I visited a small sheet-metal job shop that loads a flatbed machine by hand. Two people carry each steel sheet, up to 1,250 x 1,500 mm, from stack to bed. They want a pneumatic lift assist manipulator on its own column, gripping by suction, so that one person can do it.

What they need:

- Payload 80 kg, up to 200 lifts a day.
- Pick up and set down at any height from 300 to 1,300 mm above the floor.
- At all those heights, the middle of the sheet must get 3 m away from the column, through 270 degrees around it.
- The operator can't step into the machine. The middle of the sheet has to land 650 mm beyond his hands.
- The booth roof is at 2,700 mm. Only the air drop may come from above.
- The foot gets a 750 mm square of sound concrete.
- Plant air is 6 bar, through a 10 mm tube from the roof. There is no electric supply, and they won't run one.
- With the load balanced, 50 N of hand force should move it up or down. Empty, it should rise at 0.5 m/s.
- If the air fails, the load stays where it is and the sheet stays gripped for at least 4 minutes. A hanging sheet must not be releasable, and release takes both hands. Emergency stop to ISO 13850.
- Indoors, 10 to 40 °C, metal dust, lightly oiled sheets.
- Their own fitter looks after it with hand tools and catalogue spares.

We expect to sell 60 a year as a mid-priced machine. We are steel fabricators with a small machine shop. That number won't carry hard tooling, and two fitters assemble every machine.

## Design

**A load that hangs to one side**

The sheet has to land 650 mm beyond the hands, so it can't hang under the point that carries it. At that offset alone, 80 kg makes 785 N x 0.65 m = 510 N m of tilt. A rope balancer takes no tilt, so the arm must be rigid down to the cups.

A carriage on a vertical mast would be rigid. With the sheet 3 m out, the payload puts 785 x 3 / 0.4 = 5.9 kN on each end of a 400 mm carriage. At 0.5% rolling resistance that is 59 N at the hand, over the 50 N allowed before any seal rubs. A parallelogram arm turns on pivots instead, where friction acts on a few centimetres of radius against 1,400 mm of arm. It also keeps everything beyond it upright.

I set both arms at 1,400 mm, 190 mm apart, and hang a 1,150 mm forearm from a vertical elbow 140 mm further out. A vertical swivel carries the suction frame, whose six cups centre 943 mm from the swivel axis. The grip is 215 mm out, so the sheet's middle lies 728 mm beyond the hands.

**What the offset does to the steel**

With everything stretched out, I estimate 5.7 kN m at the slew axis, of which the payload gives 785 N x 3.63 m = 2.85 kN m. The 170 x 8 mm column has a section modulus of 158 cm³, so it sees 36 MPa. The slew spindle runs in two 32018 taper roller bearings, back to back. Twelve M12 screws on a 131 mm circle hold its flange. The worst carries 4 x 5,700 / (12 x 0.131) = 14.5 kN, against 55 kN of preload.

The arms are 120 x 80 x 5 mm box section, because a load swung sideways twists them and a closed box resists that well. If one arm took all the payload's twist, it would see 1,640 N m / (2 x 8,625 mm² x 5 mm) = 19 MPa. Each parallelogram pivot gets two sealed 22207 spherical roller bearings, which align themselves in welded arms. I estimate 16 kN in use against a static rating of 85 kN.

The forearm is the same section size stood on edge. At 200 lifts a day, fatigue matters more than strength. Each lift adds 785 N x 2.04 m / 59 cm³ = 27 MPa at its root weld. The 60 x 60 x 5 mm drop tube gets more, 740 N m / 16.8 cm³ = 44 MPa, and the same all the way down, so its top and corner welds go on the yearly inspection list.

**Pulling the tail down with air**

The cylinder stands behind the post and pulls on a 280 mm tail. The rod works in tension, and at 5 to 1 the friction of the seals reaches the hand at a fifth. I estimate 2,950 N m on the lift axis when level and loaded. At the top this falls to 2,630 N m, but the cylinder's lever shrinks to 244 mm, so the rod needs 10.8 kN.

A 160 mm bore with a 40 mm rod would need 5.7 bar for that, which leaves a 6 bar supply nothing for regulation. A 200 mm bore gives 30,160 mm² x 0.6 MPa = 18.1 kN and needs 3.6 bar. The barrel wall of 5 mm sees 12 MPa at full supply. Bore, rod and tie-rod square follow ISO 15552. My own caps give me a second port for sensing and bleeding.

The 255 mm stroke swings the arms 27 degrees each way, which is 1,276 mm of lift. Rising empty at 0.5 m/s takes 3.0 l/s at 3.2 bar absolute, or about 580 Nl/min. I set the relay's throttles to 600 and feed the cylinder by a 13 mm hose, looped because the cylinder rocks about two degrees.

Nothing weighs the sheet. One regulator balances the empty frame. A second, on the button box, is set for the batch and has air only while the cups hold. This is simple to repair, but the operator has to set it. Squeezing the lift lever opens the cylinder, and letting go shuts it. The trapped air is a spring, so I expect the load to run on some 30 mm, and up to 180 mm if the setting is badly wrong. That can crush a hand, so letting go must also shut the rod lock described below, once tested on a moving load. How the lever is to cut the lock's air has to be worked out.

**When the air or the vacuum goes**

A cylinder that loses its air can't hold the arm. A separate strut therefore runs from head to upper arm through a spring-applied rod lock of 14 kN. Its worst case is at the top, where its lever is 290 mm: 2,630 / 0.29 = 9.1 kN. The lock opens only under 500 N, which is about 120 N at the cups there, so a badly set load stays locked.

Slew, elbow and swivel are moved by hand and need no drive. Each has a disc and the same caliper, closed by 4,400 N of spring and opened by air. At a friction of 0.3, two pads hold 480, 380 and 290 N m. At the load, fully stretched, that is 130, 180 and 310 N. A sprung friction pin adds drag at the swivel, so the offset load doesn't drift.

Six 110 mm cups at 60% vacuum hold 0.057 m² x 60 kPa = 3.4 kN, over four times the payload. They are nitrile, for oily sheet. The beam is closed by two bulkheads and stores 3.4 l of vacuum. At a leak of 0.35 l/min, four minutes let in 1.4 l and leave 0.19 bar. That still holds 1,080 N against 785 N.

Release needs the rod lock open, the arm off its bottom stop and the cylinder back at empty pressure. Together these say that the sheet rests on something, if it weighs well over 6 kg: the pressure may be 0.1 bar off, which is 60 N at the cups, and friction can hold up more. Then both guarded buttons must be held; their faces are 263 mm apart on opposite walls of the box. Valves that only pushed-in cup plungers open must replace the open-lock signal, so that lighter sheets can't fall and the lock can stay shut. Pushed right in, the plungers lift the frame with 6 x 20 = 120 N, right at the lock's limit, so its reopening is to be tested. Where the valves sit, and how their air joins the release circuit, has to be worked out.

**Sixty a year from plate, tube and bar**

Most of the structure is laser-cut plate and sawn hollow section, welded in jigs. In the weldments, bearing seats are bored after welding, and each pair of pin holes is brought onto one axis then, since welding would pull them out of line. The slew neck is sand-cast in ductile iron: a pattern is affordable, and a core hollows it between the bearings. Spindles, hubs and the cylinder's rod bush are turned. The two head covers are vacuum-formed in ABS, and the valve boxes are folded sheet. The other bearings, seals, valves, brake cylinders, rod lock and rotary union are bought.

Five air tubes lie along the lower arm, with slack at each end, then pass through the hollow elbow spindle and the forearm to a rotary union over the swivel. The 10 mm feed hangs slack from the roof, so the slew has one stop that keeps it from winding up.

The column is anchored first, then come slew unit, head, arms, arm head, cylinder, lift brake, forearm and tool. The valve box and the head covers go on last. Whether two fitters can lift each unit isn't shown: the weights have to be worked out, and a hoist chosen for the heavy ones. Grease nipples serve the three taper-bearing housings, and a hand valve empties the cylinder for service.

**Against the customer's list**

- Payload 80 kg: met on the sums; a proof load follows.
- 200 lifts a day: to be tested; the yearly weld inspection watches it.
- Sheets up to 1,250 x 1,500 mm, dust, oil and 10 to 40 °C: to be tested; the cups spread over 880 x 720 mm.
- Heights: met, the cups' lips travel from 224 to 1,500 mm.
- Reach: met, 3.48 m from the column's axis at both ends of the lift and more between.
- Sweep: met, 319 degrees. Folded in, a frame turned toward the column meets it before the elbow's stop does.
- Sheet beyond the hands: met, 728 mm.
- Roof: met, the tubes over the elbow peak at about 2,620 mm.
- Foot: met for size, 650 mm square; the anchors' hold so near the edge of that concrete is to be tested.
- Air only, no electrics: met.
- Hand force of 50 N: missed. For balance the rod needs 2,700 / 0.259 = 10.4 kN at 300 mm and 2,800 / 0.264 = 10.6 kN at 1,300 mm, so one setting is up to 20 N out at the cups before any friction. The other 30 N is 150 N on the rod, 1.4% of its force. Rubber seals commonly take more, so piston and rod have low-friction ones with PTFE-faced lips; their drag is to be tested. The rod eye slides on a 57 mm ball, and at a friction of 0.1 it alone takes 10,600 N x 0.1 x 0.0285 m / 1.4 m = 22 N at the cups. A rolling bearing has to be worked out for it.
- Empty speed of 0.5 m/s: to be tested.
- Load stays up without air: met on the estimated load, 1.5 times; to be proved with the cylinder empty.
- Four minutes' grip: to be tested, since it rests on the leak rate.
- Release interlock and emergency stop: the interlock is missed, since hanging sheets up to 6 kg, and heavier ones that friction holds up, can be released. The two release buttons and the emergency stop, with a latching mushroom head, are provided; function and conformity to be tested.
- Hand tools and catalogue spares: missed for the rod bush, a wearing part turned to my own size and pressed in 0.08 mm over its seat; the gland has to be bored for a catalogue bush. Otherwise met: the other bearings and the seals are standard sizes. The pressed-in bearings would need a puller or a press, so a drawbolt set with expanding collets, worked by spanners, comes with the machine. The tightest rolling bearing, a slew cup 0.06 mm over its seat, takes about 9 kN, which is 9,000 N x 0.2 x 0.016 m = 29 N m on an M16 drawbolt.
- Mid price: not costed.

The model below doesn't have four changes yet: the rod lock that shuts with the lift lever, the valves at the cup plungers, the rolling bearing in the rod eye, and the catalogue bush in the gland. All four hold up its release.

design.py (build123d, millimetres) builds the pieces and their assembly, and ends with product, the parts list, where each made piece names the folder of its shop programs. Its other words: bodies: what moves as one, the first standing still; joins: how the copies of a body hold; joints: a tree, each at 0 in the pose drawn; stops: copies that meet at the end of a range; loops: pins that close a linkage; followers: pushed along until they touch; cables: drawn only; order: each copy with the way it comes from, and how far; show: about six seconds of the product at work; stands: false if it is held, hung or bolted down; mounted: what a wall, door or bench holds; in_place: wound, tied or threaded where it sits; carries: the load of its use; yearly: how many are made in a year; spec: the ratings, loads, sizes and flows of such a product; drives: what moves each axis; tools: tool points with their payload. Part 1 of 5:

FILE: design.py
"""Column-mounted pneumatic lift assist manipulator with an off-centre suction frame, 80 kg."""

import math
from functools import cache

from build123d import *


# ---------------------------------------------------------------- axes and pose
PIVOT_Z = 1840  # upper arm pivot above the floor
ARM = 1400  # pivot to pivot, both parallelogram arms
ARM_GAP = 190  # upper pivot to lower pivot
TAIL = 280  # upper pivot to the rod eye
ELBOW_OUT = 140  # outer pivots to the elbow axis
FOREARM_DROP = 320  # upper outer pivot to the forearm's centre line
FOREARM = 1150  # elbow axis to swivel axis
FOOT_X, FOOT_Z = 280, 968  # the cylinder's foot pin
BASE_ANGLE, LIFT_ANGLE, ELBOW_ANGLE, SWIVEL_ANGLE = 33, 4.5, -33, 66
ELBOW_RANGE = 150  # each way from straight
PAYLOAD = 80  # kg

# ---------------------------------------------------------------- threads, holes and fits
PITCH = {4: 0.7, 5: 0.8, 6: 1, 8: 1.25, 10: 1.5, 12: 1.75, 16: 2, 20: 2.5, 24: 3}  # ISO 261 coarse
CLEAR = {4: 4.5, 5: 5.5, 6: 6.6, 8: 9, 10: 11, 12: 13.5, 16: 17}  # ISO 273
G18, G14, G38, G12 = (9.728, 0.907), (13.157, 1.337), (16.662, 1.337), (20.955, 1.814)  # ISO 228 pipe threads: diameter, pitch
DRILL_POINT = 118
M5_THREAD, M6_THREAD, M8_THREAD, G18_THREAD = 13, 14, 16, 8  # depths of blind threads
RELIEF = 4.15  # width of thread reliefs
SEAT_TIGHT, PIVOT_TIGHT = 0.04, 0.02  # bearing seats: about P7 for the taper cups, N7 in the arms' hubs
SHOULDER_R = 1.5  # root of the spindles' bearing shoulders
SPRING_PIN, SPRING_PIN_HOLE = 24, 20  # ISO 8752: length, and depth of its hole in a spindle
SOLD_TIGHT = 0.05  # flanged bushes and spring pins are drawn this much over their seats
WELD_PLAY = 0.4  # a tube in the cut hole that it is welded into
GROMMET_HOLE, GROMMET_BORE = 25, 19
NIPPLE_THREAD, NIPPLE_IN = 8, 9  # a grease nipple DIN 71412 M6 for each taper bearing: depth of its thread, and its place behind the cup's shoulder
SHIELD_T, SHIELD_UNDER, SHIELD_GAP = 0.3, 3, 0.2  # a sheet steel shield shuts each housing's end that has no lip seal; grease fills the gap between its lip and the cup's face

# ---------------------------------------------------------------- base and column
BASE, BASE_T, BASE_R, BASE_VENT = 650, 20, 25, 150
ANCHOR_FAR, ANCHOR_NEAR, ANCHOR_HOLE, ANCHOR_HIGH = 290, 202.5, 19, 60
PIPE_D, PIPE_WALL = 170, 8
GUSSET_T, GUSSET_REACH, GUSSET_HIGH, GUSSET_TOE, GUSSET_SNIPE = 10, 280, 260, 16, 12
GUSSET_THROAT = (150, 85)
FLANGE_D, FLANGE_T, FLANGE_PCD, FLANGE_SCREWS = 240, 20, 214, 8  # the screw heads stand 8 clear of the collar, beside its 6 mm fillet weld
REGISTER, REGISTER_PLAY = 152, 0.3  # centres both flange joints
NECK_Z = 645  # top of the column flange
COLUMN_LONG = NECK_Z - FLANGE_T - BASE_T

# ---------------------------------------------------------------- slew unit
SLEW_BEARING = (90, 140, 32, 24)  # ISO 355 32018: bore, outside, width, cup width
SLEW_SEAL = (110, 140, 12)  # DIN 3760
SLEW_NUT = (90, 2, 120, 20)  # DIN 981 KM 18 with a locking ring on top: thread, pitch, outside, height
NECK_HIGH, NECK_D, NECK_BORE, NECK_FILLET, NECK_SPIGOT = 225, PIPE_D, 128, 5, 5  # the bore is the cups' abutment
NECK_TOP_D, NECK_TOP_HIGH, NECK_TAPER = 186, 26, 20  # seat of the disc
DISC_PILOT, DISC_PILOT_HIGH, DISC_PCD, DISC_SCREWS, DISC_THREAD = 150, 6, 170, 12, 17
SLEW_CUPS = (39, 183)  # shoulders of the two cups above the neck's underside
NECK_CORE, NECK_CORE_Z = 146, (60, 162)  # cored out between them
SLEW_SHOULDER = SLEW_CUPS[1] + SLEW_BEARING[2]
SLEW_SPAN = SLEW_SHOULDER - SLEW_CUPS[0] + SLEW_BEARING[2]  # shoulder to ring nut
TURNTABLE_Z = 905  # underside of the spindle flange
# twelve M12 of grade 10.9, at 110 N m with thread lock: 15 kN on the worst at full reach, against 55 kN of preload
SPINDLE_HEAD_T, SPINDLE_PCD, SPINDLE_SCREWS, SPINDLE_BORE, SPINDLE_THREAD = 18, 131, 12, 50, 26
SPINDLE_HEAD_Z = TURNTABLE_Z + FLANGE_T - NECK_Z - SLEW_SHOULDER

# ---------------------------------------------------------------- brakes
DISC_T, STOP_HOLES = 7, 12  # both faces are ground
SLEW_DISC_D, ELBOW_DISC_D, SWIVEL_DISC_D = 400, 325, 256
SLEW_DISC_Z = NECK_Z + NECK_HIGH
YOKE_IN, YOKE_OUT, YOKE_W, YOKE_TOP, YOKE_BOTTOM = 46, 44, 70, 55, 34  # from the pad's centre on the disc
YOKE_THROAT, YOKE_GAP = 22, 3.5  # the slot: its depth past the pad's centre, its room each side of the disc
YOKE_SCREWS = [(y, z) for y in (-25, 25) for z in (15, 45)]  # tightened with the brake on, which sets the yoke to its disc
YOKE_THREAD, NOSE_THREAD, YOKE_BORE = (36, 1.5), 19, 34.5  # takes the cylinder's nose at one end and the pad adjuster at the other
PLUNGER_PLAY, PLUNGER_STUD = 0.08, 14
PAD_D, PAD_T, PAD_LIFT, PAD_GAP = 32, 5, 0.8, 0.3  # the moving pad lifts 0.8; the fixed one is set 0.3 clear of a disc that runs true to 0.1 and flexes onto it
ADJUSTER_LONG, ADJUSTER_LOCK, ADJUSTER_LOCK_Z = 20, 16, -23  # the screw that sets the fixed pad, and length and height of the one that locks it
ADJUSTER_Z = -DISC_T - PAD_GAP - PAD_T
BRAKE_FORCE = 4400  # N, of the springs; two 80 mm pistons in tandem lift it at 5 bar
BRAKE_D, BRAKE_HIGH, BRAKE_NOSE, BRAKE_ROD, BRAKE_ROD_OUT, BRAKE_ROD_IN = 90, 95, 16, 16, 20, 45  # sized for that force
BRAKE_PORTS = [(BRAKE_D / 2 + 10, y, BRAKE_HIGH - 15) for y in (-22, 22)]  # the two mouths of its tee
BRAKE_POST_T, BRAKE_POST_HIGH, BRAKE_POST_GAP = 15, 110, 4
SLEW_BRAKE_R = 136  # slew axis to the face that the yoke is screwed to
BRAKE_RIB_T, BRAKE_RIB_HIGH = 25, 46
BRAKE_GUSSET_T, BRAKE_GUSSET_Z, BRAKE_GUSSET_ARC, BRAKE_GUSSET_TOE = 15, 928, 42, 8
STOP_D, STOP_HIGH, STOP_STUD, STOP_HOLE = 60, 20, 24, 10.5  # a stop stands on both faces of its disc, meets both jaws of the yoke and gives 12 mm
SLEW_STOP_R, SLEW_STOP_ANGLE = 185, -45  # the hole that is used, from the base plate's edge
ELBOW_STOP_R = (YOKE_W + STOP_D) / 2 / math.sin(math.radians(180 - ELBOW_RANGE))
DRAG_THREAD, DRAG_LONG, DRAG_PIN, DRAG_PIN_OUT = 24, 52, 10, 6  # 240 N on the swivel disc's pad track is 8 N m of drag
DRAG_LUG_W, DRAG_LUG_T, DRAG_LUG_Z = 48, 12, 50

# ---------------------------------------------------------------- head
COLLAR_Z = TURNTABLE_Z + 2 * FLANGE_T
COLLAR_D, COLLAR_WALL, COLLAR_HIGH = 180, 10, 70
POST_Z = COLLAR_Z + COLLAR_HIGH
HEAD_Z, HEAD_PLATE_T, HEAD_LONG, HEAD_WIDE, HEAD_VENT = 1350, 20, 230, 326, 120
POST_LONG = HEAD_Z - POST_Z
CHEEK_IN, CHEEK_T, CHEEK_SHOULDER, CHEEK_CROWN = 108, 12, 35, 82  # shoulder and crown above the upper pivot
CHEEK_OUT = CHEEK_IN + CHEEK_T
CHEEK_WINDOW, CHEEK_WINDOW_Z = 170, -350  # lightens the cheek under its cover
CHEEK_FOOT = HEAD_Z + HEAD_PLATE_T - PIVOT_Z
HEAD_WEB_T, HEAD_WEB_HIGH, HEAD_WEB_X = 6, 140, -105
RIB_T, RIB_TOP, RIB_TOE, RIB_EYE_R = 20, 1300, 14, 48
RIB_KNEE = [(120, 1085), (138, 1040), (180, 1020)]  # the curve under the cylinder
FOOT_BOSS_D, FOOT_PLAY = 60, 0.6
FOOT_BUSH = (35.06, 45, 35, 55, 5)  # ISO 2795 flanged: bore, outside, length, flange, its thickness
LEVEL_HOLE, LEVEL_W, LEVEL_HIGH, LEVEL_T, LEVEL_CLEAR = 40, 70, 130, 20, 14  # 2 mm of adjustment each way
LEVEL_SCREWS = [(x, y) for x in (-20, 20) for y in (-45, 45)]
JACK_LUG_T, JACK_LUG_LONG, JACK_LUG_HIGH, JACK_LUG_X, JACK_LONG = 15, 50, 24, 45, 45
COVER_WALL, COVER_DEEP, COVER_DRAFT, COVER_EDGE, COVER_CORNER, COVER_SKIRT = 3, 42, 3, 8, 16, 8
STAND_OFF = 40  # holds the rim of the cover 1 clear of the cheek
COVER_SCREWS, COVER_HOLE = [(x, y) for x in (-80, 80) for y in (10, -420)], 8  # the holes let the plastic move with the heat

# ---------------------------------------------------------------- parallelogram
ARM_W, ARM_H, ARM_WALL = 120, 80, 5  # EN 10219
PIVOT_BEARING, ROLLER_CIRCLE, ROLLER_D = (35, 72, 28), 53.5, 11  # sealed 22207, C3: 85 kN static against 16 in use; it aligns itself and floats 0.2
BEARING_SUNK = 4  # below the hub's end, which leaves a mouth for the spacer's collar
HUB_SEAT = BEARING_SUNK + PIVOT_BEARING[2]
PIN_D, PIN_HOLE, PIN_SHORT, PIN_THREAD = 35, 35.04, 1, 28  # ground shafting h6; a pin is 1 shorter than the stack that it clamps
HUB_D, HUB_BORE, SPACER_D, SPACER_T = 90, 65, 44, 5  # the spacers are faced to enter the fork with 0.2, which the pin's screws close
COLLAR_PLAY, SPACER_COLLAR_T = 0.6, 3  # collars hold spacers and sleeve on the axis until the pin is in
SLEEVE_D, SLEEVE_WALL = 42.4, 3.2  # faced to the hub's shoulders as measured
SLEEVE_RING_T, SLEEVE_RING_IN, SLEEVE_RING_TIGHT = 8, 12, 0.1
END_WASHER_D, END_WASHER_T = 50, 6
TIP_IN, TIP_T = 72, 12  # side plates of the arm head
TIP_OUT = TIP_IN + TIP_T
HEAD_HUB, TIP_HUB = 2 * (CHEEK_IN - SPACER_T), 2 * (TIP_IN - SPACER_T)
ARM_END = 29  # pivot to the sawn end of the tube
TAIL_T, TAIL_R, TAIL_LAP, TAIL_LAP_H = 12, 45, 280, 52
TAIL_BACK = [(-130, 26), (-50, 64), (90, 78)]  # rises to a hump behind the pivot
TAIL_BELLY = [(-130, -26), (-35, -62), (35, -62)]
TAIL_OUT = ARM_W / 2 + TAIL_T
CLAMP_X, CLAMP_SCREW, CLAMP_RISE = (-360, -1040), 16, 14  # tube clamps on the lower arm
VENT_D = 6  # lets the air out of a closed tube while it is welded

# ---------------------------------------------------------------- lift brake
# The strut's lever is 290 to 385. With the cylinder empty, arms, tool and payload (2950 N m when level) put up to 9.1 kN on the rod; the lock holds 1.5 times that.
LOCK_FORCE, LOCK_FREE = 14000, 500  # N: what its wedges hold each way, and the load on the rod above which air can't draw them
EAR_X, EAR_Z, EAR_R, EAR_T, EAR_LAP, EAR_DROP = -178, 1360, 22, 12, 30, 25  # each ear laps under the head plate, with 8 mm fillet welds all round
STRUT_AT = 385  # upper pivot to the brake rod's eye
BLOCK_LONG, BLOCK_HIGH, BLOCK_T = 70, 80, 20
BLOCK_SCREW, BLOCK_BORE, BLOCK_SUNK = 10, 18, 10.5  # grade 10.9 at 65 N m, which grips with 20 kN; counterbores to DIN 974
BLOCK_SCREWS = [(x, y) for x in (-23, 23) for y in (-17, 17)]
NUT_PLATE_HIGH, NUT_PLATE_T, PLUG_WELD = 56, 10, 14  # takes the block's screws inside the arm, plug-welded through the wall
SMALL_EYE = (20, 25, 35, 50, 18, 77, 27.5, 33)  # ISO 12240-4 M20x1.5: bore, ball width, ball, eye, eye width, reach, shank, thread depth
STRUT_THREAD, STRUT_ENGAGED, STRUT_NUT = (20, 1.5), 28, (30, 10)  # the lock nut is ISO 8675: across flats, thickness
STRUT_Y = ARM_W / 2 + BLOCK_T + 3 + SMALL_EYE[1] / 2  # block, washer and half the ball
STRUT_ROD_D, STRUT_ROD_LONG, STRUT_ROD_THREAD = 22, 495, 45  # drawn right out, the strut buckles at 52 kN
EAR_BUSH = (16.05, 18, 12, 24, 1)  # ISO 3547 flanged
TRUNNION_D, TRUNNION_FLATS, TRUNNION_HALF, TRUNNION_THREAD, TRUNNION_PLAY = 48, 32, 46, 21, 0.5
EAR_IN = TRUNNION_HALF + TRUNNION_PLAY + EAR_BUSH[4]  # strut to the inner face of each ear
SHOULDER_SCREW = (16, 16, 12, 18, 24, 11, 8)  # ISO 7379: shoulder and its length, thread and its length, head and its height, key
LARGE_WASHER = (10.5, 30, 2.5)  # ISO 7093 M10
GUIDE_D, GUIDE_BORE, GUIDE_THREAD, GUIDE_TOP, GUIDE_NOSE = 35, 23, (30, 1.5), 85, 15
LOCK_D, LOCK_LONG = 63, 140  # sized for its force
LOCK_PORTS = {name: (LOCK_D / 2 + 8, y, 50, d) for name, y, d in (("in", -9, 6), ("open", 9, 4))}  # "open" has air once the wedges are drawn
LIMIT_VALVE, LIMIT_Z, LIMIT_SCREWS = (20, 40, 50), 1513, [(y, -38) for y in (-12, 12)]  # on the head's web; the lower arm presses it over the last 30 mm of descent
LIMIT_ROLLER, LIMIT_ROLLER_Z, LIMIT_STEM = 12, 30, 8
LIMIT_TRAVEL, LIMIT_SET = 15, 2  # it is set in its slots to be 3.5 in as the piston meets the buffer, and is 6 in after the hardest landing
LIMIT_PORTS = {name: (0, y, -LIMIT_VALVE[2] - 16) for name, y in (("in", -10), ("out", 10))}

# ---------------------------------------------------------------- cylinder: bore, rod and tie-rod square to ISO 15552; heights from the foot pin
BORE, BARREL_WALL, BARREL_LONG, BARREL_Z = 200, 5, 375, 110
TIE_SQUARE, TIE_D, TIE_THREAD, TIE_PROUD = 175, 16, 40, 24
CAP, BOTTOM_CAP_T, TOP_CAP_T = 212, 25, 35
CAP_R = (CAP - TIE_SQUARE) / 2
TIE_POINTS = [(x * TIE_SQUARE / 2, y * TIE_SQUARE / 2) for x, y in ((-1, -1), (1, -1), (1, 1), (-1, 1))]
SPIGOT_D, SPIGOT_LONG = 199.8, 12
BARREL_RING, RING_GROOVE, RING_DEEP = (194, 3), 4.15, 2.45  # ISO 3601 O-ring, and the groove of a 3 mm cord
BUFFER_D, BUFFER_BORE, BUFFER_T, BUFFER_SUNK = 180, 150, 10, 2
BUFFER_SLOTS, BUFFER_SLOT_W, BUFFER_SLOT_DEEP = 12, 24, 3  # let the air onto the whole piston while it rests on a buffer
CLEVIS_T, CLEVIS_WINDOW, LUG_T, LUG_R, LUG_WIDE = 15, 80, 20, 48, 130
CLEVIS_Z = BARREL_Z - BOTTOM_CAP_T - CLEVIS_T
FOOT_BOSS_LONG = 2 * (TAIL_OUT - LUG_T - FOOT_BUSH[4]) - FOOT_PLAY
TOP_CAP_Z = BARREL_Z + BARREL_LONG
GLAND_Z = TOP_CAP_Z + TOP_CAP_T
TIE_LONG = GLAND_Z - CLEVIS_Z + 2 * TIE_PROUD
PORT_THREAD, PORT_DEEP, PORT_X, PORT_D = 15, 50, 64, 16  # G1/2 to suit the hose, where the standard has G3/4
BREATHER_Y, BREATHER_DEEP, BREATHER_X, BREATHER_D = 40, 60, 52, 12
BLEED_Y, BLEED_D, BLEED_PORT = -62, 8, (24, 0, 16)  # the top cap's second port, for the bleed valve and the load sensing tube
BLEED_ORIFICE = 0.3  # a torn sensing tube loses under 4 Nl/min
GLAND_D, GLAND_T, GLAND_BOSS, GLAND_HIGH, GLAND_PCD = 110, 15, 72, 50, 90
GLAND_SPIGOT, GLAND_LONG, GLAND_RING, GLAND_PLAY, GLAND_THREAD = 60, 30, (54, 3), 0.08, 18
ROD_D, ROD_THREAD, ROD_THREAD_LONG = 40, (36, 2), 72
ROD_FLATS, ROD_FLATS_LONG = 36, 16
ROD_BUSH_D, ROD_BUSH_LONG, ROD_PLAY, BUSH_PRESS = 46, 45, 0.14, 0.08  # pressing in closes the play to about 0.08
ROD_SEAL, ROD_SEAL_Z, GLAND_BORE = (40, 50, 8), 22, ROD_D + 0.6  # ISO 5597 groove
WIPER, WIPER_Z, WIPER_MOUTH, WIPER_HIGH = (40, 48, 5), 43, 45.5, 8  # ISO 6195 type A groove; the lip stands out through its mouth
PISTON_D, PISTON_T, PISTON_HUB, PISTON_POCKET = 199, 80, 30, 140
PISTON_SEAL, PISTON_SEAL_Z, GUIDE_RING, GUIDE_RING_Z = (185, 200, 10), 56, (197, 200, 20), 16
STUB_D, STUB_THREAD, STUB_RING = 28, 38, (24, 2)  # the rod's end in the piston
SMALL_GROOVE, SMALL_DEEP = 2.65, 1.6  # groove of a 2 mm cord
ROD_EYE = (35, 43, 57, 80, 28, 125, 58, 56)  # ISO 8139 M36x2, sizes as for SMALL_EYE
EYE_NUT = (55, 18)  # ISO 8675 M36x2: across flats, thickness
KEEPER_LONG, KEEPER_HIGH, KEEPER_T, KEEPER_PLAY, KEEPER_FLAT = 70, 35, 8, 0.2, 12.5  # holds the foot pin by a flat, this far from its axis
KEEPER_SCREWS = [(x, 35) for x in (-22, 22)]
FOOT_PIN = 2 * TAIL_OUT + KEEPER_T + 0.4  # stands proud, so that its screws don't pinch the lugs onto the bushes
EYE_ENGAGED = 50
ROD_REACH = 535  # top of the piston to the centre of the eye
ROD_TOP = ROD_REACH - ROD_EYE[5] + EYE_ENGAGED
SHORTEST = BARREL_Z + SPIGOT_LONG + BUFFER_T - BUFFER_SUNK + PISTON_T + ROD_REACH  # pin to pin, the piston on a buffer
LONGEST = TOP_CAP_Z - SPIGOT_LONG - BUFFER_T + BUFFER_SUNK + ROD_REACH
FUSE_LONG, BLOCKING_LONG, SWIVEL_TAIL_LONG, HOSE_TAIL_LONG, HOSE_D = 60, 70, 75, 95, 22

# ---------------------------------------------------------------- arm head and elbow; heights from the upper outer pivot
TIP_R, TIP_FRONT, TIP_FRONT_TOP, TIP_FRONT_BOTTOM = 45, -150, 35, -205
DECK_T, DECK_BACK, DECK_Z = 10, -62, (-180, -30)
TIP_CLAMP = (-70, -130)  # tube clamp on the far side plate
TIP_WEB_TOP, TIP_WEB_BOTTOM, TIP_WEB_T = 25, -215, 6
ELBOW_BEARING, ELBOW_SEAL, ELBOW_NUT = (65, 100, 23, 17.5), (80, 100, 10), (65, 2, 85, 15)  # 32013, DIN 3760, KM 13 with a locking ring
ELBOW_D, ELBOW_BORE, ELBOW_ENDS, ELBOW_CUPS = 114.3, 91, (-245, 45), (-209, 10)  # the bore is the cups' abutment
ELBOW_DISC_Z, ELBOW_PCD, ELBOW_PIN, ELBOW_WAY = 82, 46, 10, 30  # four screws hold the disc down; four spring pins between them carry 2000 N m
ELBOW_ROOM, ELBOW_ROOM_TOP = 64, 30  # the hollow in the spindle's boss, where the tubes turn
ELBOW_SHOULDER = FOREARM_DROP + ELBOW_CUPS[0] - ELBOW_BEARING[2]  # on the spindle, from the forearm's centre line
ELBOW_NUT_Z = FOREARM_DROP + ELBOW_CUPS[1] + ELBOW_BEARING[2]
ELBOW_TOP = FOREARM_DROP + ELBOW_DISC_Z

# ---------------------------------------------------------------- forearm and swivel; heights from the forearm's centre line
FOREARM_W, FOREARM_H, FOREARM_WALL, FOREARM_END = 80, 120, 5, 32  # EN 10219; each lift puts 27 MPa on its root weld
BOSS_D, BOSS_HALF = 100, 70  # all four walls are coped, and lie on the bosses
FOREARM_WAY = 190  # swivel axis to the hole that the tubes leave by
SWIVEL_BEARING, SWIVEL_SEAL, SWIVEL_NUT = (50, 80, 20, 15.5), (62, 80, 8), (50, 1.5, 70, 14)  # 32010, DIN 3760, KM 10 with a locking ring
SWIVEL_BORE, SWIVEL_CUPS, SWIVEL_WAY, SWIVEL_SHOULDER_R = 72, (-40, 48), 22, 1
SWIVEL_NUT_Z = SWIVEL_CUPS[1] + SWIVEL_BEARING[2]
SWIVEL_DISC_Z, SWIVEL_PCD, SWIVEL_PIN = 95, 35, 6  # the disc lies on the spindle's top, as the elbow's does, away from the hands
TOOL_Z, TOOL_FLANGE_D, TOOL_FLANGE_T, TOOL_PCD, TOOL_SCREWS = -88, 124, 12, 106, 6  # the washers lie 8 clear of the drop tube, beside its weld
# the flange is faced after welding and left bare; six M8 of grade 10.9, at 33 N m with thread lock: 5.1 kN on the worst, against 25 kN of preload
TOOL_PILOT, TOOL_PILOT_LONG, TOOL_FLANGE_BORE = 50, 11, 50.5
UNION_D, UNION_SHAFT, UNION_HIGH, UNION_HEAD = 70, 40, 110, 18  # the rotary union stands on the disc
UNION_FLANGE, UNION_FLANGE_T, UNION_PCD, UNION_ROOM = 100, 12, 86, (50, 8)
UNION_PORTS = {name: (UNION_D / 2 + 16, 0, z, d) for name, z, d in (("brake", 25, 6), ("signal", 39, 6), ("enable", 52, 4), ("landed", 64, 4), ("supply", 78, 8))}  # on its casing
UNION_OUTLET, UNION_OUTLETS = (47, 0, 122), {"signal": 6, "landed": 4, "supply": 6, "enable": 4, "brake": 6}  # round the head of its shaft, from where the tubes go down its bore
STAY_T, STAY_W, STAY_BAR, STAY_TONGUE, STAY_IN = 6, 60, 20, 10, 6  # lies on the swivel's yoke; its tongue enters a slot in the union's casing
STAY_SCREWS = [(-34, y) for y in (-20, 20)]  # from the pad's centre
SWIVEL_PAD_R = BOSS_D / 2 + BRAKE_POST_T + YOKE_IN

# ---------------------------------------------------------------- suction frame; x along the beam
BEAM_W, BEAM_WALL, BEAM_Z, BEAM_LONG = 60, 5, -555, 1450  # EN 10219
BULKHEAD_T, BULKHEAD_X, BEAM_PORT_X = 6, (40, BEAM_LONG - 20), 1220
DROP_Z = TOOL_Z - TOOL_FLANGE_T
BEAM_TOP = BEAM_Z + BEAM_W / 2
DROP_WAY_Z = -185  # in the far wall
KNEE_T, KNEE_LONG, KNEE_TOE = 8, 90, 10  # gusset in the frame's corner
HANDLE_D, HANDLE_WALL, HANDLE_Z, HANDLE_X, HANDLE_R = 25, 3, -173, 215, 65  # passes 100 under forearm and brake, ISO 13854 for a hand
HANDLE_VENT = (4, 40)  # welding vent: diameter, height above the beam
GRIP_Z, GRIP_BAR_LONG, GRIP_LONG, GRIP_D = -475, 260, 120, 33
BAR_W, BAR_WALL, BAR_REACH, BAR_X, CUP_Y = 40, 2, 400, (500, 950, 1380), 360  # level with the beam
CUP_D, CUP_HIGH = 110, 42
STEM_D, STEM_GUIDE, STEM_TRAVEL, STEM_FOOT, STEM_IN = 10, 60, 25, 20, 14  # spring plungers: all cups seat on a stack that lies 1.5 degrees askew
STEM_LONG = STEM_GUIDE + STEM_TRAVEL + STEM_FOOT
CUP_Z = BEAM_Z + STEM_GUIDE / 2 - STEM_LONG + STEM_IN  # top of the cup's nut
STEM_PORT = (0, 22, 10)
MANIFOLD_X, MANIFOLD_LONG, MANIFOLD_W, MANIFOLD_SCREW, MANIFOLD_PITCH = 1070, 100, 26, 40, 22
MANIFOLD_PAD_T = 12  # the manifold's screws end in a welded pad, and leave the reservoir's wall whole
MANIFOLD_END = (MANIFOLD_LONG / 2 + 16, 0, 18)  # the mouths at its ends
BEAM_PORT = (-26, 0, MANIFOLD_PAD_T + MANIFOLD_END[2])  # the mouth of the beam's elbow

# ---------------------------------------------------------------- valves and boxes; a valve's ports are x, y, z and tube size
SHEET, BEND_R, LID_DEEP, LID_PLAY, LID_LIFT, LID_SCREW_IN = 1.5, 1.5, 22, 0.25, 1, 10
CLINCH_HOLE = 5.4
VALVE_BOX, VALVE_BOX_AT = (250, 330, 135), (-10, 100, 1175)
BOX_BRACKET_T, BOX_BRACKET_W, BOX_BRACKET_IN, BOX_SCREW_X, BOX_BRACKET_Y = 12, 140, 60, 50, (-143, 70)
TANK_D, TANK_LONG, TANK_Z, TANK_PORT_Y, TANK_WAY_X, TANK_WAY_D = 120, 190, 70, 62, 76, 16
TANK_SCREWS = [(x, y) for x in (-72, 72) for y in (-70, 30)]
TANK_FOOT_T, TANK_THREAD = 3, 11
RELAY, RELAY_AT, RELAY_SCREWS = (56, 135, 64), (140, 1028), (-50, -15)
RELAY_HOSE, RELAY_EXHAUST = (5, 42), (0, -RELAY[1] / 2, 30)
RELAY_INLET, RELAY_PILOT, THROTTLE_LONG = (8, RELAY[1] / 2, 44), (-10, RELAY[1] / 2 + 18, 20), 42
FILTER_PORTS = {"in": (40, 0, 52, 10), "out": (-40, 0, 52, 10), "pilot": (-22, -22, 76, 4)}
REGULATOR_PORTS = {"in": (-34, 0, 42, 6), "out": (34, 0, 42, 6)}
# a pressure valve joins "in" to "low" while its pilot is under the set pressure, and to "high" above it; a port of size 0 takes a whistle
PRESSURE_VALVE = (28, 76, 32)
AIR_LOSS_PORTS = {"in": (0, 28, 48, 8), "high": (0, 10, 48, 8), "low": (0, -28, 32, 0), "pilot": (0, -9, 48, 4)}
LOAD_PORTS = {name: (0, y, 48, 4) for name, y in (("in", 28), ("low", 10), ("on", -9), ("pilot", -28))}  # "on" is joined to "pilot", here and below
CHARGE_PORTS = {name: (0, y, 48, d) for name, y, d in (("high", 28, 6), ("in", 10, 6), ("pilot", -9, 4), ("on", -28, 4))}
TRIP_PORTS = {"low": (0, 28, 32, 0), "pilot": (0, 10, 48, 4), "high": (0, -9, 48, 6), "in": (0, -28, 48, 6)}
# a piloted valve joins "out" to "in" while its pilot has air, and else to "rest", or to the open
PILOTED_VALVE = (24, 68, 26)
TRACKING_PORTS = {name: (0, y, 42, d) for name, y, d in (("rest", 26, 4), ("out", 13, 6), ("pilot", 0, 4), ("on", -13, 4), ("in", -26, 6))}
LATCH_PORTS = {name: (0, y, 42, 6) for name, y in (("in", 24), ("pilot", 8), ("on", -8), ("out", -24))}
PILOT_TANK_PORTS = {"in": (0, 30, 60, 6), "out": (0, -30, 60, 6)}
SHUTTLE, SHUTTLE_PORTS = (20, 58, 22), {"first": (0, 20, 38, 6), "out": (0, 0, 38, 6), "second": (0, -20, 38, 6)}
PILOT_SHUTTLE_PORTS = {name: (0, y, 38, 4) for name, y in (("first", 21), ("on", 7), ("out", -7), ("second", -21))}  # "on" is joined to "first"
DISTRIBUTOR_PORTS = {name: (x, 0, 42, d) for name, x, d in (("empty", -20, 6), ("relay", 6, 10), ("in", 30, 10), ("arm", 55, 8))}
# where each valve stands on the back wall, and its two screws
FILTER_AT, DISTRIBUTOR_AT, AIR_LOSS_AT, SHUTTLE_AT = (70, 15), (-50, 100), (4, 5), (22, -100)
REGULATOR_AT, PILOT_TANK_AT, LOAD_AT, CHARGE_AT, TRACKING_AT = (-75, -105), (-98, 15), (-27, 5), (-58, 5), (-15, -100)
SIGHT_HOLES = [(*at, 50) for at in (FILTER_AT, REGULATOR_AT, (FILTER_AT[0], -80))]  # in the lid, over both gauges and the filter's bowl
UPRIGHT_SCREWS, LYING_SCREWS = [(0, -15), (0, 15)], [(-44, 0), (44, 0)]
BACK_WAYS = {"to tank": (VALVE_BOX_AT[0] + TANK_WAY_X, 132), "from tank": (VALVE_BOX_AT[0] - TANK_WAY_X, 132), "arm": (103, 132), "brakes": (103, 95)}
SHUT_OFF_IN, SHUT_OFF_OUT = 36, -24  # its two mouths, from the outside of the wall; the far cover comes off over it
FEED_WAY, SIDE_WAYS = (85, 95), {"supply": (100, 95), "pilot": (-60, 95)}  # in the top wall x, z; in the side wall y, z
BUTTON_BOX, BUTTON_BOX_Z = (230, 220, 110), -335  # its width parts the two release buttons by 260, ISO 13851
BOX_LUG_T, BOX_LUG_LONG, BOX_LUG_W, BUTTON_SCREW_X, BOX_LUG_Y = 6, 70, 20, 22, (-92, 72)
BUTTON_BOX_X = HANDLE_X - HANDLE_D / 2 - BOX_LUG_T
BUTTON_Z, BUTTON_NECK = 30, 22  # IEC 60947-5-1 22 mm holes
CONTROLS = {"grip": (1, 28), "selector": (1, -10), "release": (1, -48), "brake": (1, -86), "regulator": (-1, 20), "second": (-1, -48), "reset": (-1, -86)}  # wall and height
EMERGENCY_AT, MUSHROOM_D = (62, 72), 40  # in the top wall x, z; ISO 13850
GAUGE_Y, GAUGE_D, GAUGE_HIGH, GAUGE_PORT = 75, 50, 24, -26
BUTTON_PORTS = {"in": (22, 7, -26), "out": (22, -7, -26), "third": (22, 0, -12)}
LEVER_Z, LEVER_W, LEVER_COLLAR, LEVER_LONG = 108, 28, 37, 112  # the lift lever's valve on the grip bar
LEVER_SCREW, LEVER_PORTS = (22, 9, LEVER_W / 2), {name: (-28, y, LEVER_W / 2) for name, y in (("in", -26), ("out", -42))}
EJECTOR_AT, TIMER_AT, SPLITTER_AT, TRIP_AT = (-52, -25), (-22, -44), (-24, 30), (6, 13)
LATCH_AT, LATCH_SHUTTLE_AT, PILOT_SHUTTLE_AT = (36, -50), (32, 15), (54, 33)
# "held" and "lost" come from its vacuum switch, "free" has air while its memory valve is reset, and "on" is joined to "held"
EJECTOR_PORTS = {name: (0, y, 46, d) for name, y, d in (("gauge", 49, 4), ("supply", 35, 6), ("on", 21, 6), ("held", 7, 6), ("free", -7, 4), ("grip", -21, 4), ("release", -35, 4), ("lost", -49, 6))}
EJECTOR_OUT = (0, -76, 20)
TIMER_PORTS = {"in": (0, 14, 40, 4), "out": (0, -14, 40, 4)}
SPLITTER_PORTS = {name: (0, y, 36, d) for name, y, d in (("in", 21, 6), ("ejector", 7, 6), ("grip", -7, 4), ("reset", -21, 6))}
BUTTON_WAY, LEVER_WAY = (-70, 75), (55, 72)  # in the top wall and in the bottom wall x, z
SOUND_HOLES = [(TRIP_AT[0], TRIP_AT[1] + TRIP_PORTS["low"][1], 10)]  # in the lid, over the whistle


# ================================================================ features
def half_section(*corners):
    """Half section of a round piece about Z, from its corners (diameter, z) or (diameter, z, chamfer)."""
    points = []
    for k, (d, z, *edge) in enumerate(corners):
        here = Vector(d / 2, z)
        beside = [Vector(other[0] / 2, other[1]) for other in (corners[k - 1], corners[(k + 1) % len(corners)])]
        points += [here + (other - here).normalized() * edge[0] for other in beside] if edge else [here]
    with BuildSketch(Plane.XZ) as section:
        Polygon(*points, align=None)
    return section.sketch


def groove(d, root, low, wide):
    """Corners of a square groove in a round face of diameter d, going up."""
    return [(d, low), (root, low), (root, low + wide), (d, low + wide)]


def waist(d, low, high):
    """Corners of the shallow relief between two bearing journals, going up."""
    return [(d, low), (d - 1, low + 2), (d - 1, high - 2), (d, high)]


def circle_at(part, d, z):
    """The round edge of diameter d at height z."""
    return [edge for edge in part.edges().filter_by(GeomType.CIRCLE) if abs(edge.radius - d / 2) + abs(edge.arc_center.Z - z) < 1e-4]


def relief_d(d, pitch):
    """Diameter of a thread's relief, DIN 76."""
    return round(d - 1.5 * pitch, 1)


def tap_drill(d, pitch):
    """The stock drill for a thread's core."""
    step = 0.05 if d - pitch <= 13 else 0.25
    return round(math.ceil((d - pitch) / step - 0.45) * step, 2)


def box_section(plane, wide, high, wall):
    """Section of a cold-formed hollow section, EN 10219."""
    with BuildSketch(plane) as section:
        RectangleRounded(wide, high, 2 * wall)
        RectangleRounded(wide - 2 * wall, high - 2 * wall, wall, mode=Mode.SUBTRACT)
    return section.sketch


class DrilledHole(BasePartObject):
    """A hole from the present location down, that ends in the drill's point; a thread is (diameter, depth)."""

    def __init__(self, d, depth, thread=None, flat=False):
        point = 0 if flat else d / 2 / math.tan(math.radians(DRILL_POINT / 2))
        mouth = [(thread[0], 2), (thread[0], -thread[1]), (d, -thread[1])] if thread else [(d, 2)]
        outline = Wire.make_polygon([(across / 2, 0, z) for across, z in [(0, 2), *mouth, (d, -depth), (0, -depth - point)]])
        super().__init__(Solid.revolve(Face(outline), 360, Axis.Z), mode=Mode.SUBTRACT)


class TappedHole(DrilledHole):
    """A blind metric thread, drilled three pitches deeper."""

    def __init__(self, size, depth):
        super().__init__(tap_drill(size, PITCH[size]), depth + math.ceil(3 * PITCH[size]), (size, depth))


class GreaseHole(DrilledHole):
    """The thread for a grease nipple, drilled on through a housing's wall."""

    def __init__(self, d, bore):
        super().__init__(tap_drill(6, PITCH[6]), (d - bore) / 2 + 1, (6, NIPPLE_THREAD))


class Post(BasePartObject):
    """A round boss, or with sides a prism d across its flats, from the present location up."""

    def __init__(self, d, high, low=0, sides=0, mode=Mode.ADD):
        start = Plane.XY.offset(low)
        if sides:
            corner = d / 2 / math.cos(math.pi / sides)
            outline = Wire.make_polygon([start.origin + Vector(corner, 0).rotate(Axis.Z, 360 * k / sides) for k in range(sides)])
        else:
            outline = Wire.make_circle(d / 2, start)
        super().__init__(Solid.extrude(Face(outline), (0, 0, high - low)), mode=mode)


class Block(BasePartObject):
    """A square boss, centred on the present location, from low up to high."""

    def __init__(self, long, wide, high, low=0, mode=Mode.ADD):
        super().__init__(Solid.make_box(long, wide, high - low, Plane((-long / 2, -wide / 2, low))), mode=mode)


class PushIn(BasePartObject):
    """The body of a push-in fitting for a tube of d, with its mouth at the present location, looking up."""

    def __init__(self, d, long=18):
        body = d + 5
        corners = [(0, -long), (body, -long), (body, -3), (d + 2, -3), (d + 2, -1.5), (body, -1.5), (body, 0), (d + 0.4, 0), (d + 0.4, -2), (0, -2)]
        super().__init__(Solid.revolve(Face(Wire.make_polygon([(across / 2, 0, z) for across, z in corners])), 360, Axis.Z))


def place(origin=(0, 0, 0), z=(0, 0, 1), x=None):
    """A place from its origin and the ways that its z and x point."""
    return Plane(origin, x_dir=x or ((0, 1, 0) if z[0] and not z[1] else (1, 0, 0)), z_dir=z).location


def circle_of(d, count, start=0):
    """Points evenly spaced on a circle of diameter d."""
    return [(d / 2 * math.cos(a), d / 2 * math.sin(a)) for a in (math.radians(start + 360 * k / count) for k in range(count))]


def nipple_seats(d, cups, facing):
    """Where the two grease nipples stand on a housing of diameter d."""
    return [place(Vector(facing) * d / 2 + Vector(0, 0, z), facing) for z in (cups[0] + NIPPLE_IN, cups[1] - NIPPLE_IN)]


UP, DOWN, REAR, FRONT, FAR, NEAR = (0, 0, 1), (0, 0, -1), (1, 0, 0), (-1, 0, 0), (0, 1, 0), (0, -1, 0)
FLANGE_POINTS = circle_of(FLANGE_PCD, FLANGE_SCREWS, 180 / FLANGE_SCREWS)
SPINDLE_POINTS = circle_of(SPINDLE_PCD, SPINDLE_SCREWS)
DISC_POINTS = circle_of(DISC_PCD, DISC_SCREWS)
SLEW_STOP_POINTS = circle_of(2 * SLEW_STOP_R, STOP_HOLES, SLEW_STOP_ANGLE)  # the stop stands in the first
ELBOW_POINTS, ELBOW_PINS = circle_of(ELBOW_PCD, 4, 22.5), circle_of(ELBOW_PCD, 4, -22.5)
SWIVEL_POINTS, SWIVEL_PINS = circle_of(SWIVEL_PCD, 4, 22.5), circle_of(SWIVEL_PCD, 4, -22.5)
ELBOW_STOP_POINTS = circle_of(2 * ELBOW_STOP_R, STOP_HOLES, -90)  # the stop stands in the first
SLEW_NIPPLES, ELBOW_NIPPLES, SWIVEL_NIPPLES = nipple_seats(NECK_D, SLEW_CUPS, FAR), nipple_seats(ELBOW_D, ELBOW_CUPS, FRONT), nipple_seats(BOSS_D, SWIVEL_CUPS, FAR)
TOOL_POINTS = circle_of(TOOL_PCD, TOOL_SCREWS, 180 / TOOL_SCREWS)
TIP_CLAMP_POINTS = [(TIP_CLAMP[0], TIP_CLAMP[1] + z) for z in (-CLAMP_SCREW, CLAMP_SCREW)]
GLAND_POINTS = circle_of(GLAND_PCD, 4, 45)
UNION_POINTS = circle_of(UNION_PCD, len(UNION_OUTLETS), 180 / len(UNION_OUTLETS))
LIMIT_POINTS = [(y, LIMIT_Z + z - HEAD_Z - HEAD_PLATE_T) for y, z in LIMIT_SCREWS]
ANCHOR_POINTS = [(a * x, b * y) for x, y in ((ANCHOR_FAR, ANCHOR_NEAR), (ANCHOR_NEAR, ANCHOR_FAR)) for a in (-1, 1) for b in (-1, 1)]
VALVE_BOX_SCREWS = [(VALVE_BOX_AT[0] + x, y) for y in BOX_BRACKET_Y for x in (-BOX_SCREW_X, BOX_SCREW_X)]
BUTTON_BOX_SCREWS = [(x, y) for y in BOX_LUG_Y for x in (-BUTTON_SCREW_X, BUTTON_SCREW_X)]
VALVE_SCREWS = [(x + u, y + v) for (x, y), pair in [*((at, UPRIGHT_SCREWS) for at in (FILTER_AT, REGULATOR_AT, AIR_LOSS_AT, SHUTTLE_AT, PILOT_TANK_AT, LOAD_AT, CHARGE_AT, TRACKING_AT)), (DISTRIBUTOR_AT, LYING_SCREWS)] for u, v in pair]
TOOL_VALVE_SCREWS = [(x + u, y + v) for x, y in (EJECTOR_AT, TIMER_AT, SPLITTER_AT, TRIP_AT, LATCH_AT, LATCH_SHUTTLE_AT, PILOT_SHUTTLE_AT) for u, v in UPRIGHT_SCREWS]


def lid_screw_points(box):
    """The screws in the two side walls of a box: side, y and z."""
    return [(side, y, box[2] - LID_SCREW_IN) for side in (-1, 1) for y in (-box[1] / 2 + 25, box[1] / 2 - 25)]


# ================================================================ base and column
def make_base_plate():
    with BuildPart() as plate:
        with BuildSketch():
            RectangleRounded(BASE, BASE, BASE_R)
            Circle(BASE_VENT / 2, mode=Mode.SUBTRACT)  # drains the column
        extrude(amount=BASE_T)
        with Locations(*ANCHOR_POINTS):
            Hole(ANCHOR_HOLE / 2)
    return plate.part


def pipe(d, wall, long):
    with BuildPart() as tube:
        with BuildSketch():
            Circle(d / 2)
            Circle(d / 2 - wall, mode=Mode.SUBTRACT)
        extrude(amount=long)
    return tube.part


def make_column():
    return pipe(PIPE_D, PIPE_WALL, COLUMN_LONG)


def make_gusset():
    root = PIPE_D / 2
    with BuildPart() as gusset:
        with BuildSketch():
            with BuildLine():
                edge = Polyline((root + GUSSET_TOE, GUSSET_HIGH), (root, GUSSET_HIGH), (root, GUSSET_SNIPE), (root + GUSSET_SNIPE, 0), (GUSSET_REACH, 0), (GUSSET_REACH, GUSSET_TOE))
                ThreePointArc(edge @ 1, GUSSET_THROAT, edge @ 0)
            make_face()
        extrude(amount=GUSSET_T)
    return gusset.part


def make_pipe_flange():
    with BuildPart() as flange:
        revolve(half_section((REGISTER, 0, 1), (FLANGE_D, 0, 1.5), (FLANGE_D, FLANGE_T, 1.5), (REGISTER, FLANGE_T, 1)))
        with Locations(*FLANGE_POINTS):
            Hole(CLEAR[12] / 2)
    return flange.part


# ================================================================ slew unit
def make_slew_neck():
    seat, spigot, top = SLEW_BEARING[1] - 1.5 * SEAT_TIGHT, REGISTER - REGISTER_PLAY, NECK_HIGH + DISC_PILOT_HIGH
    crown, slope = NECK_HIGH - NECK_TOP_HIGH, (NECK_CORE - NECK_BORE) / 2
    with BuildPart() as neck:
        revolve(half_section(
            (seat, -NECK_SPIGOT, 1), (spigot, -NECK_SPIGOT, 1), (spigot, 0), (FLANGE_D, 0, 1.5), (FLANGE_D, FLANGE_T, 1.5), (NECK_D, FLANGE_T),
            (NECK_D, crown - NECK_TAPER), (NECK_TOP_D, crown), (NECK_TOP_D, NECK_HIGH, 1), (DISC_PILOT, NECK_HIGH), (DISC_PILOT, top, 1), (seat, top, 1),
            (seat, SLEW_CUPS[1]), (NECK_BORE, SLEW_CUPS[1]), (NECK_BORE, NECK_CORE_Z[1] + slope), (NECK_CORE, NECK_CORE_Z[1]),
            (NECK_CORE, NECK_CORE_Z[0]), (NECK_BORE, NECK_CORE_Z[0] - slope), (NECK_BORE, SLEW_CUPS[0]), (seat, SLEW_CUPS[0])))
        fillet(circle_at(neck, NECK_D, FLANGE_T), NECK_FILLET)
        with Locations(*FLANGE_POINTS):
            Hole(CLEAR[12] / 2)
        with Locations((0, 0, NECK_HIGH)), Locations(*DISC_POINTS):
            TappedHole(8, DISC_THREAD)
        with Locations(*SLEW_NIPPLES):
            GreaseHole(NECK_D, NECK_BORE)
    return neck.part


def make_slew_spindle():
    """z = 0 is the shoulder that rests on the upper cone."""
    journal, wide, land = SLEW_BEARING[0], SLEW_BEARING[2], SLEW_SEAL[0]
    end, top, head = -SLEW_SPAN - SPINDLE_THREAD, SPINDLE_HEAD_Z + SPINDLE_HEAD_T, REGISTER - REGISTER_PLAY
    with BuildPart() as spindle:
        revolve(half_section(
            (SPINDLE_BORE, end, 1), (journal, end, 1.5), *groove(journal, relief_d(*SLEW_NUT[:2]), -SLEW_SPAN, RELIEF),
            *waist(journal, wide + 2 - SLEW_SPAN, -wide - 2), (journal, 0), (land, 0, 1.5), (land, SPINDLE_HEAD_Z),
            (head, SPINDLE_HEAD_Z, 0.5), (head, top, 1), (SPINDLE_BORE, top, 1)))
        fillet(circle_at(spindle, journal, 0), SHOULDER_R)
        with Locations(*SPINDLE_POINTS):
            Hole(CLEAR[12] / 2)
    return spindle.part


def make_spindle_flange():
    bore = SLEW_SEAL[0] + 0.1
    with BuildPart() as flange:
        revolve(half_section((bore, 0, 1), (FLANGE_D, 0, 1.5), (FLANGE_D, FLANGE_T, 1.5), (bore, FLANGE_T, 1)))
        with Locations(*SPINDLE_POINTS, *FLANGE_POINTS):
            Hole(12 / 2)
    return flange.part


# ================================================================ brakes
def brake_disc(d, bore, *patterns):
    """patterns: (points, diameter) of each kind of hole."""
    with BuildPart() as disc:
        with BuildSketch():
            Circle(d / 2)
            Circle(bore / 2, mode=Mode.SUBTRACT)
        extrude(amount=DISC_T)
        for points, hole in patterns:
            with Locations(*points):
                Hole(hole / 2)
    return disc.part


def make_slew_brake_disc():
    return brake_disc(SLEW_DISC_D, DISC_PILOT + 0.5, (DISC_POINTS, CLEAR[8]), (SLEW_STOP_POINTS, STOP_HOLE))


def make_elbow_brake_disc():
    return brake_disc(ELBOW_DISC_D, GROMMET_HOLE, (ELBOW_POINTS, CLEAR[8]), (ELBOW_PINS, ELBOW_PIN), (ELBOW_STOP_POINTS, STOP_HOLE))


def make_swivel_brake_disc():
    return brake_disc(SWIVEL_DISC_D, SWIVEL_WAY, (SWIVEL_POINTS, CLEAR[6]), (SWIVEL_PINS, SWIVEL_PIN), (UNION_POINTS, 5))


def make_caliper_yoke():
    """The origin is the moving pad's centre on the disc; x points away from the disc's axis."""
    with BuildPart() as yoke:
        with Locations(((YOKE_OUT - YOKE_IN) / 2, 0)):
            Block(YOKE_IN + YOKE_OUT, YOKE_W, YOKE_TOP, -YOKE_BOTTOM)
        with Locations(((YOKE_THROAT - YOKE_IN) / 2, 0)):
            Block(YOKE_IN + YOKE_THROAT, YOKE_W, YOKE_GAP, -DISC_T - YOKE_GAP, mode=Mode.SUBTRACT)
        Post(YOKE_BORE, YOKE_TOP, 0, mode=Mode.SUBTRACT)
        Post(YOKE_THREAD[0], YOKE_TOP, YOKE_TOP - NOSE_THREAD, mode=Mode.SUBTRACT)
        Post(YOKE_THREAD[0], 0, -YOKE_BOTTOM, mode=Mode.SUBTRACT)
        with Locations(place((0, YOKE_W / 2, ADJUSTER_LOCK_Z), FAR)):
            DrilledHole(6, YOKE_W / 2, flat=True)
        with Locations(*[place((x, y, -YOKE_BOTTOM), DOWN) for x, y in STAY_SCREWS]):
            TappedHole(5, M5_THREAD)
        with Locations(*[place((0, y, z), REAR) for y, z in YOKE_SCREWS]):
            Hole(CLEAR[10] / 2)
    return yoke.part

def make_brake_plunger():
    d, long, root = YOKE_BORE - PLUNGER_PLAY, YOKE_TOP - BRAKE_ROD_OUT - PAD_LIFT - PAD_T, relief_d(10, PITCH[10])
    with BuildPart() as plunger:
        revolve(half_section((0, 0), (d, 0, 0.5), (d, long, 0.5), (root, long), (root, long + SMALL_GROOVE), (10, long + SMALL_GROOVE), (10, long + PLUNGER_STUD, 1.2), (0, long + PLUNGER_STUD)))
    return plunger.part


def make_brake_post():
    """Carries a caliper; y = 0 is the face of the disc."""
    with BuildPart() as post:
        with BuildSketch():
            with Locations((0, BRAKE_POST_GAP + BRAKE_POST_HIGH / 2)):
                RectangleRounded(YOKE_W, BRAKE_POST_HIGH, 3)
        extrude(amount=BRAKE_POST_T)
        with Locations(*YOKE_SCREWS):
            Hole(10 / 2)
    return post.part


def make_brake_rib():
    root, out = COLLAR_D / 2, SLEW_BRAKE_R - BRAKE_POST_T
    with BuildPart() as rib:
        with BuildSketch():
            Polygon((root + GUSSET_SNIPE, 0), (out, 0), (out, BRAKE_RIB_HIGH), (root, BRAKE_RIB_HIGH + 12), (root, GUSSET_SNIPE), align=None)
        extrude(amount=BRAKE_RIB_T)
    return rib.part


def make_brake_gusset():
    """Coped to the post flange, whose axis is the origin; the brake post stands on x."""
    rim, side = FLANGE_D / 2, YOKE_W / 2
    start = math.degrees(math.asin(side / rim))
    with BuildPart() as gusset:
        with BuildSketch():
            with BuildLine():
                seam = CenterArc((0, 0), rim, start, BRAKE_GUSSET_ARC - start)
                toe = PolarLine(seam @ 1, BRAKE_GUSSET_TOE, BRAKE_GUSSET_ARC)
                Polyline(toe @ 1, (SLEW_BRAKE_R, side + 2 * BRAKE_GUSSET_TOE), (SLEW_BRAKE_R, side), seam @ 0)
            make_face()
        extrude(amount=BRAKE_GUSSET_T, dir=UP)
    return gusset.part


def make_drag_lug():
    """Coped to the swivel housing, whose axis is the origin."""
    with BuildPart() as lug:
        with BuildSketch():
            with Locations((SWIVEL_PAD_R / 2, 0)):
                SlotCenterToCenter(SWIVEL_PAD_R, DRAG_LUG_W)
            Circle(BOSS_D / 2, mode=Mode.SUBTRACT)
        extrude(amount=DRAG_LUG_T)
        with Locations((SWIVEL_PAD_R, 0)):
            Hole(DRAG_THREAD / 2)
    return lug.part


# ================================================================ head
def make_post_collar():
    return pipe(COLLAR_D, COLLAR_WALL, COLLAR_HIGH)


def make_post():
    return pipe(PIPE_D, PIPE_WALL, POST_LONG)


def make_head_plate():
    with BuildPart() as plate:
        with BuildSketch():
            RectangleRounded(HEAD_LONG, HEAD_WIDE, 8)
            Circle(HEAD_VENT / 2, mode=Mode.SUBTRACT)  # vents the post
        extrude(amount=HEAD_PLATE_T)
        with Locations((-TANK_WAY_X, TANK_PORT_Y), (TANK_WAY_X, TANK_PORT_Y)):
            Hole(TANK_WAY_D / 2)
        with Locations((0, 0, HEAD_PLATE_T)), Locations(*TANK_SCREWS):
            TappedHole(6, TANK_THREAD)
    return plate.part


def make_cheek():
    """The origin is the upper pivot."""
    half = HEAD_LONG / 2
    with BuildPart() as plate:
        with BuildSketch():
            with BuildLine():
                crown = ThreePointArc((half, CHEEK_SHOULDER), (0, CHEEK_CROWN), (-half, CHEEK_SHOULDER))
                Polyline(crown @ 1, (-half, CHEEK_FOOT), (half, CHEEK_FOOT), crown @ 0)
            make_face()
            with Locations((0, -ARM_GAP)):
                Circle(LEVEL_HOLE / 2, mode=Mode.SUBTRACT)
            with Locations((0, CHEEK_WINDOW_Z)):
                Circle(CHEEK_WINDOW / 2, mode=Mode.SUBTRACT)
        extrude(amount=CHEEK_T)
        Hole(PIN_HOLE / 2)
        with Locations((0, -ARM_GAP)), Locations(*LEVEL_SCREWS):
            Hole(10 / 2)
        with Locations(*COVER_SCREWS):
            Hole(6 / 2)
    return plate.part


def cross_plate(wide, high, thick):
    """A web between two side plates; the origin is the middle of its lower edge."""
    with BuildPart() as web:
        with BuildSketch():
            Rectangle(wide, high, align=(Align.CENTER, Align.MIN))
        extrude(amount=thick)
    return web.part


def make_head_web():
    blank = cross_plate(2 * CHEEK_IN, HEAD_WEB_HIGH, HEAD_WEB_T)
    with BuildPart() as web:
        add(blank)
        with Locations(*LIMIT_POINTS):
            Hole(5 / 2)
    return web.part


def make_cylinder_rib():
    """Drawn where it stands: x from the slew axis, y from the floor."""
    collar, post = COLLAR_D / 2, PIPE_D / 2
    with BuildPart() as rib:
        with BuildSketch():
            with BuildLine():
                eye = CenterArc((FOOT_X, FOOT_Z), RIB_EYE_R, -100, 190)
                knee = ThreePointArc(*RIB_KNEE)
                Line(eye @ 1, knee @ 1)
                Polyline(knee @ 0, (post + RIB_TOE, RIB_TOP), (post, RIB_TOP), (post, POST_Z + GUSSET_SNIPE), (collar + 5, POST_Z + 4), (collar, POST_Z - 4),
                         (collar, COLLAR_Z + GUSSET_SNIPE), (collar + GUSSET_SNIPE, COLLAR_Z), (FLANGE_D / 2 + 5, COLLAR_Z), eye @ 0)
            make_face()
            with Locations((FOOT_X, FOOT_Z)):
                Circle((FOOT_BOSS_D + WELD_PLAY) / 2, mode=Mode.SUBTRACT)
        extrude(amount=RIB_T)
        with Locations(*[(RELAY_AT[0], RELAY_AT[1] + y) for y in RELAY_SCREWS]):
            Hole(CLEAR[6] / 2)
    return rib.part


def make_foot_boss():
    half, bore = FOOT_BOSS_LONG / 2, FOOT_BUSH[1]
    with BuildPart() as boss:
        revolve(half_section((bore, -half, 1), (FOOT_BOSS_D, -half, 1), (FOOT_BOSS_D, half, 1), (bore, half, 1)))
    return boss.part


def make_box_bracket():
    """Coped to the post, whose axis is the origin."""
    with BuildPart() as bracket:
        with BuildSketch():
            with Locations((0, BOX_BRACKET_IN)):
                Rectangle(BOX_BRACKET_W, VALVE_BOX_AT[1] - BOX_BRACKET_IN, align=(Align.CENTER, Align.MIN))
            Circle(PIPE_D / 2, mode=Mode.SUBTRACT)
        extrude(amount=BOX_BRACKET_T)
        with Locations(*[place((x, VALVE_BOX_AT[1], BOX_BRACKET_T / 2), FAR) for x in (-BOX_SCREW_X, BOX_SCREW_X)]):
            TappedHole(6, M6_THREAD)
    return bracket.part


def make_levelling_block():
    with BuildPart() as block:
        with BuildSketch():
            RectangleRounded(LEVEL_W, LEVEL_HIGH, 8)
        extrude(amount=LEVEL_T)
        Hole(PIN_HOLE / 2)
        with Locations(*LEVEL_SCREWS):
            Hole(LEVEL_CLEAR / 2)
    return block.part


def make_jack_lug():
    with BuildPart() as lug:
        with BuildSketch() as outline:
            Rectangle(JACK_LUG_LONG, JACK_LUG_HIGH)
            fillet(outline.vertices().group_by(Axis.Y)[-1], 8)
        extrude(amount=JACK_LUG_T)
        Hole(12 / 2)
    return lug.part


def cover_form(inset=0.0, skirt=0.0):
    """The cover as a solid, from its rim at z = 0 (or a skirt below that); with an inset, the room inside it."""
    half, foot, slope = HEAD_LONG / 2, CHEEK_FOOT + COVER_SKIRT, math.tan(math.radians(COVER_DRAFT))
    with BuildPart() as form:
        with BuildSketch(Plane.XY.offset(-skirt)) as rim:
            with BuildLine():
                crown = ThreePointArc((half, CHEEK_SHOULDER), (0, CHEEK_CROWN), (-half, CHEEK_SHOULDER))
                Polyline(crown @ 1, (-half, foot), (half, foot), crown @ 0)
            make_face()
            fillet(rim.vertices(), COVER_CORNER)
            if inset or skirt:
                offset(amount=skirt * slope - inset)
        extrude(amount=skirt + COVER_DEEP - inset, taper=COVER_DRAFT)
        fillet(form.edges().group_by(Axis.Z)[-1], COVER_EDGE - inset)
    return form.part


def make_cheek_cover():
    outside, room = cover_form(), cover_form(COVER_WALL, 1)
    with BuildPart() as cover:
        add(outside)
        add(room, mode=Mode.SUBTRACT)
        with Locations(*COVER_SCREWS):
            Hole(COVER_HOLE / 2)
    return cover.part


# ================================================================ parallelogram
def arm_tube(holes):
    """Coped to a hub at each end; the inner pivot is the origin. holes: (place, diameter) through one wall."""
    with BuildPart() as tube:
        extrude(box_section(Plane.YZ.offset(ARM_END - ARM), ARM_W, ARM_H, ARM_WALL), amount=ARM - 2 * ARM_END)
        with Locations(*[place((x, 0, 0), FAR) for x in (0, -ARM)]):
            Hole(HUB_D / 2)
        for where, d in holes:
            with Locations(where):
                DrilledHole(d, ARM_WALL + 2, flat=True)
    return tube.part


def make_upper_arm():
    block = [(place((x - STRUT_AT, -ARM_W / 2, z), NEAR), CLEAR[BLOCK_SCREW]) for x, z in BLOCK_SCREWS]
    return arm_tube([*block, (place((-STRUT_AT, -ARM_W / 2, 0), NEAR), PLUG_WELD), (place((-ARM / 2, 0, -ARM_H / 2), DOWN), VENT_D)])


def make_lower_arm():
    clamps = [(place((x, y, ARM_H / 2)), 5) for x in CLAMP_X for y in (-CLAMP_SCREW, CLAMP_SCREW)]
    return arm_tube([*clamps, (place((-ARM / 2, 0, -ARM_H / 2), DOWN), VENT_D)])
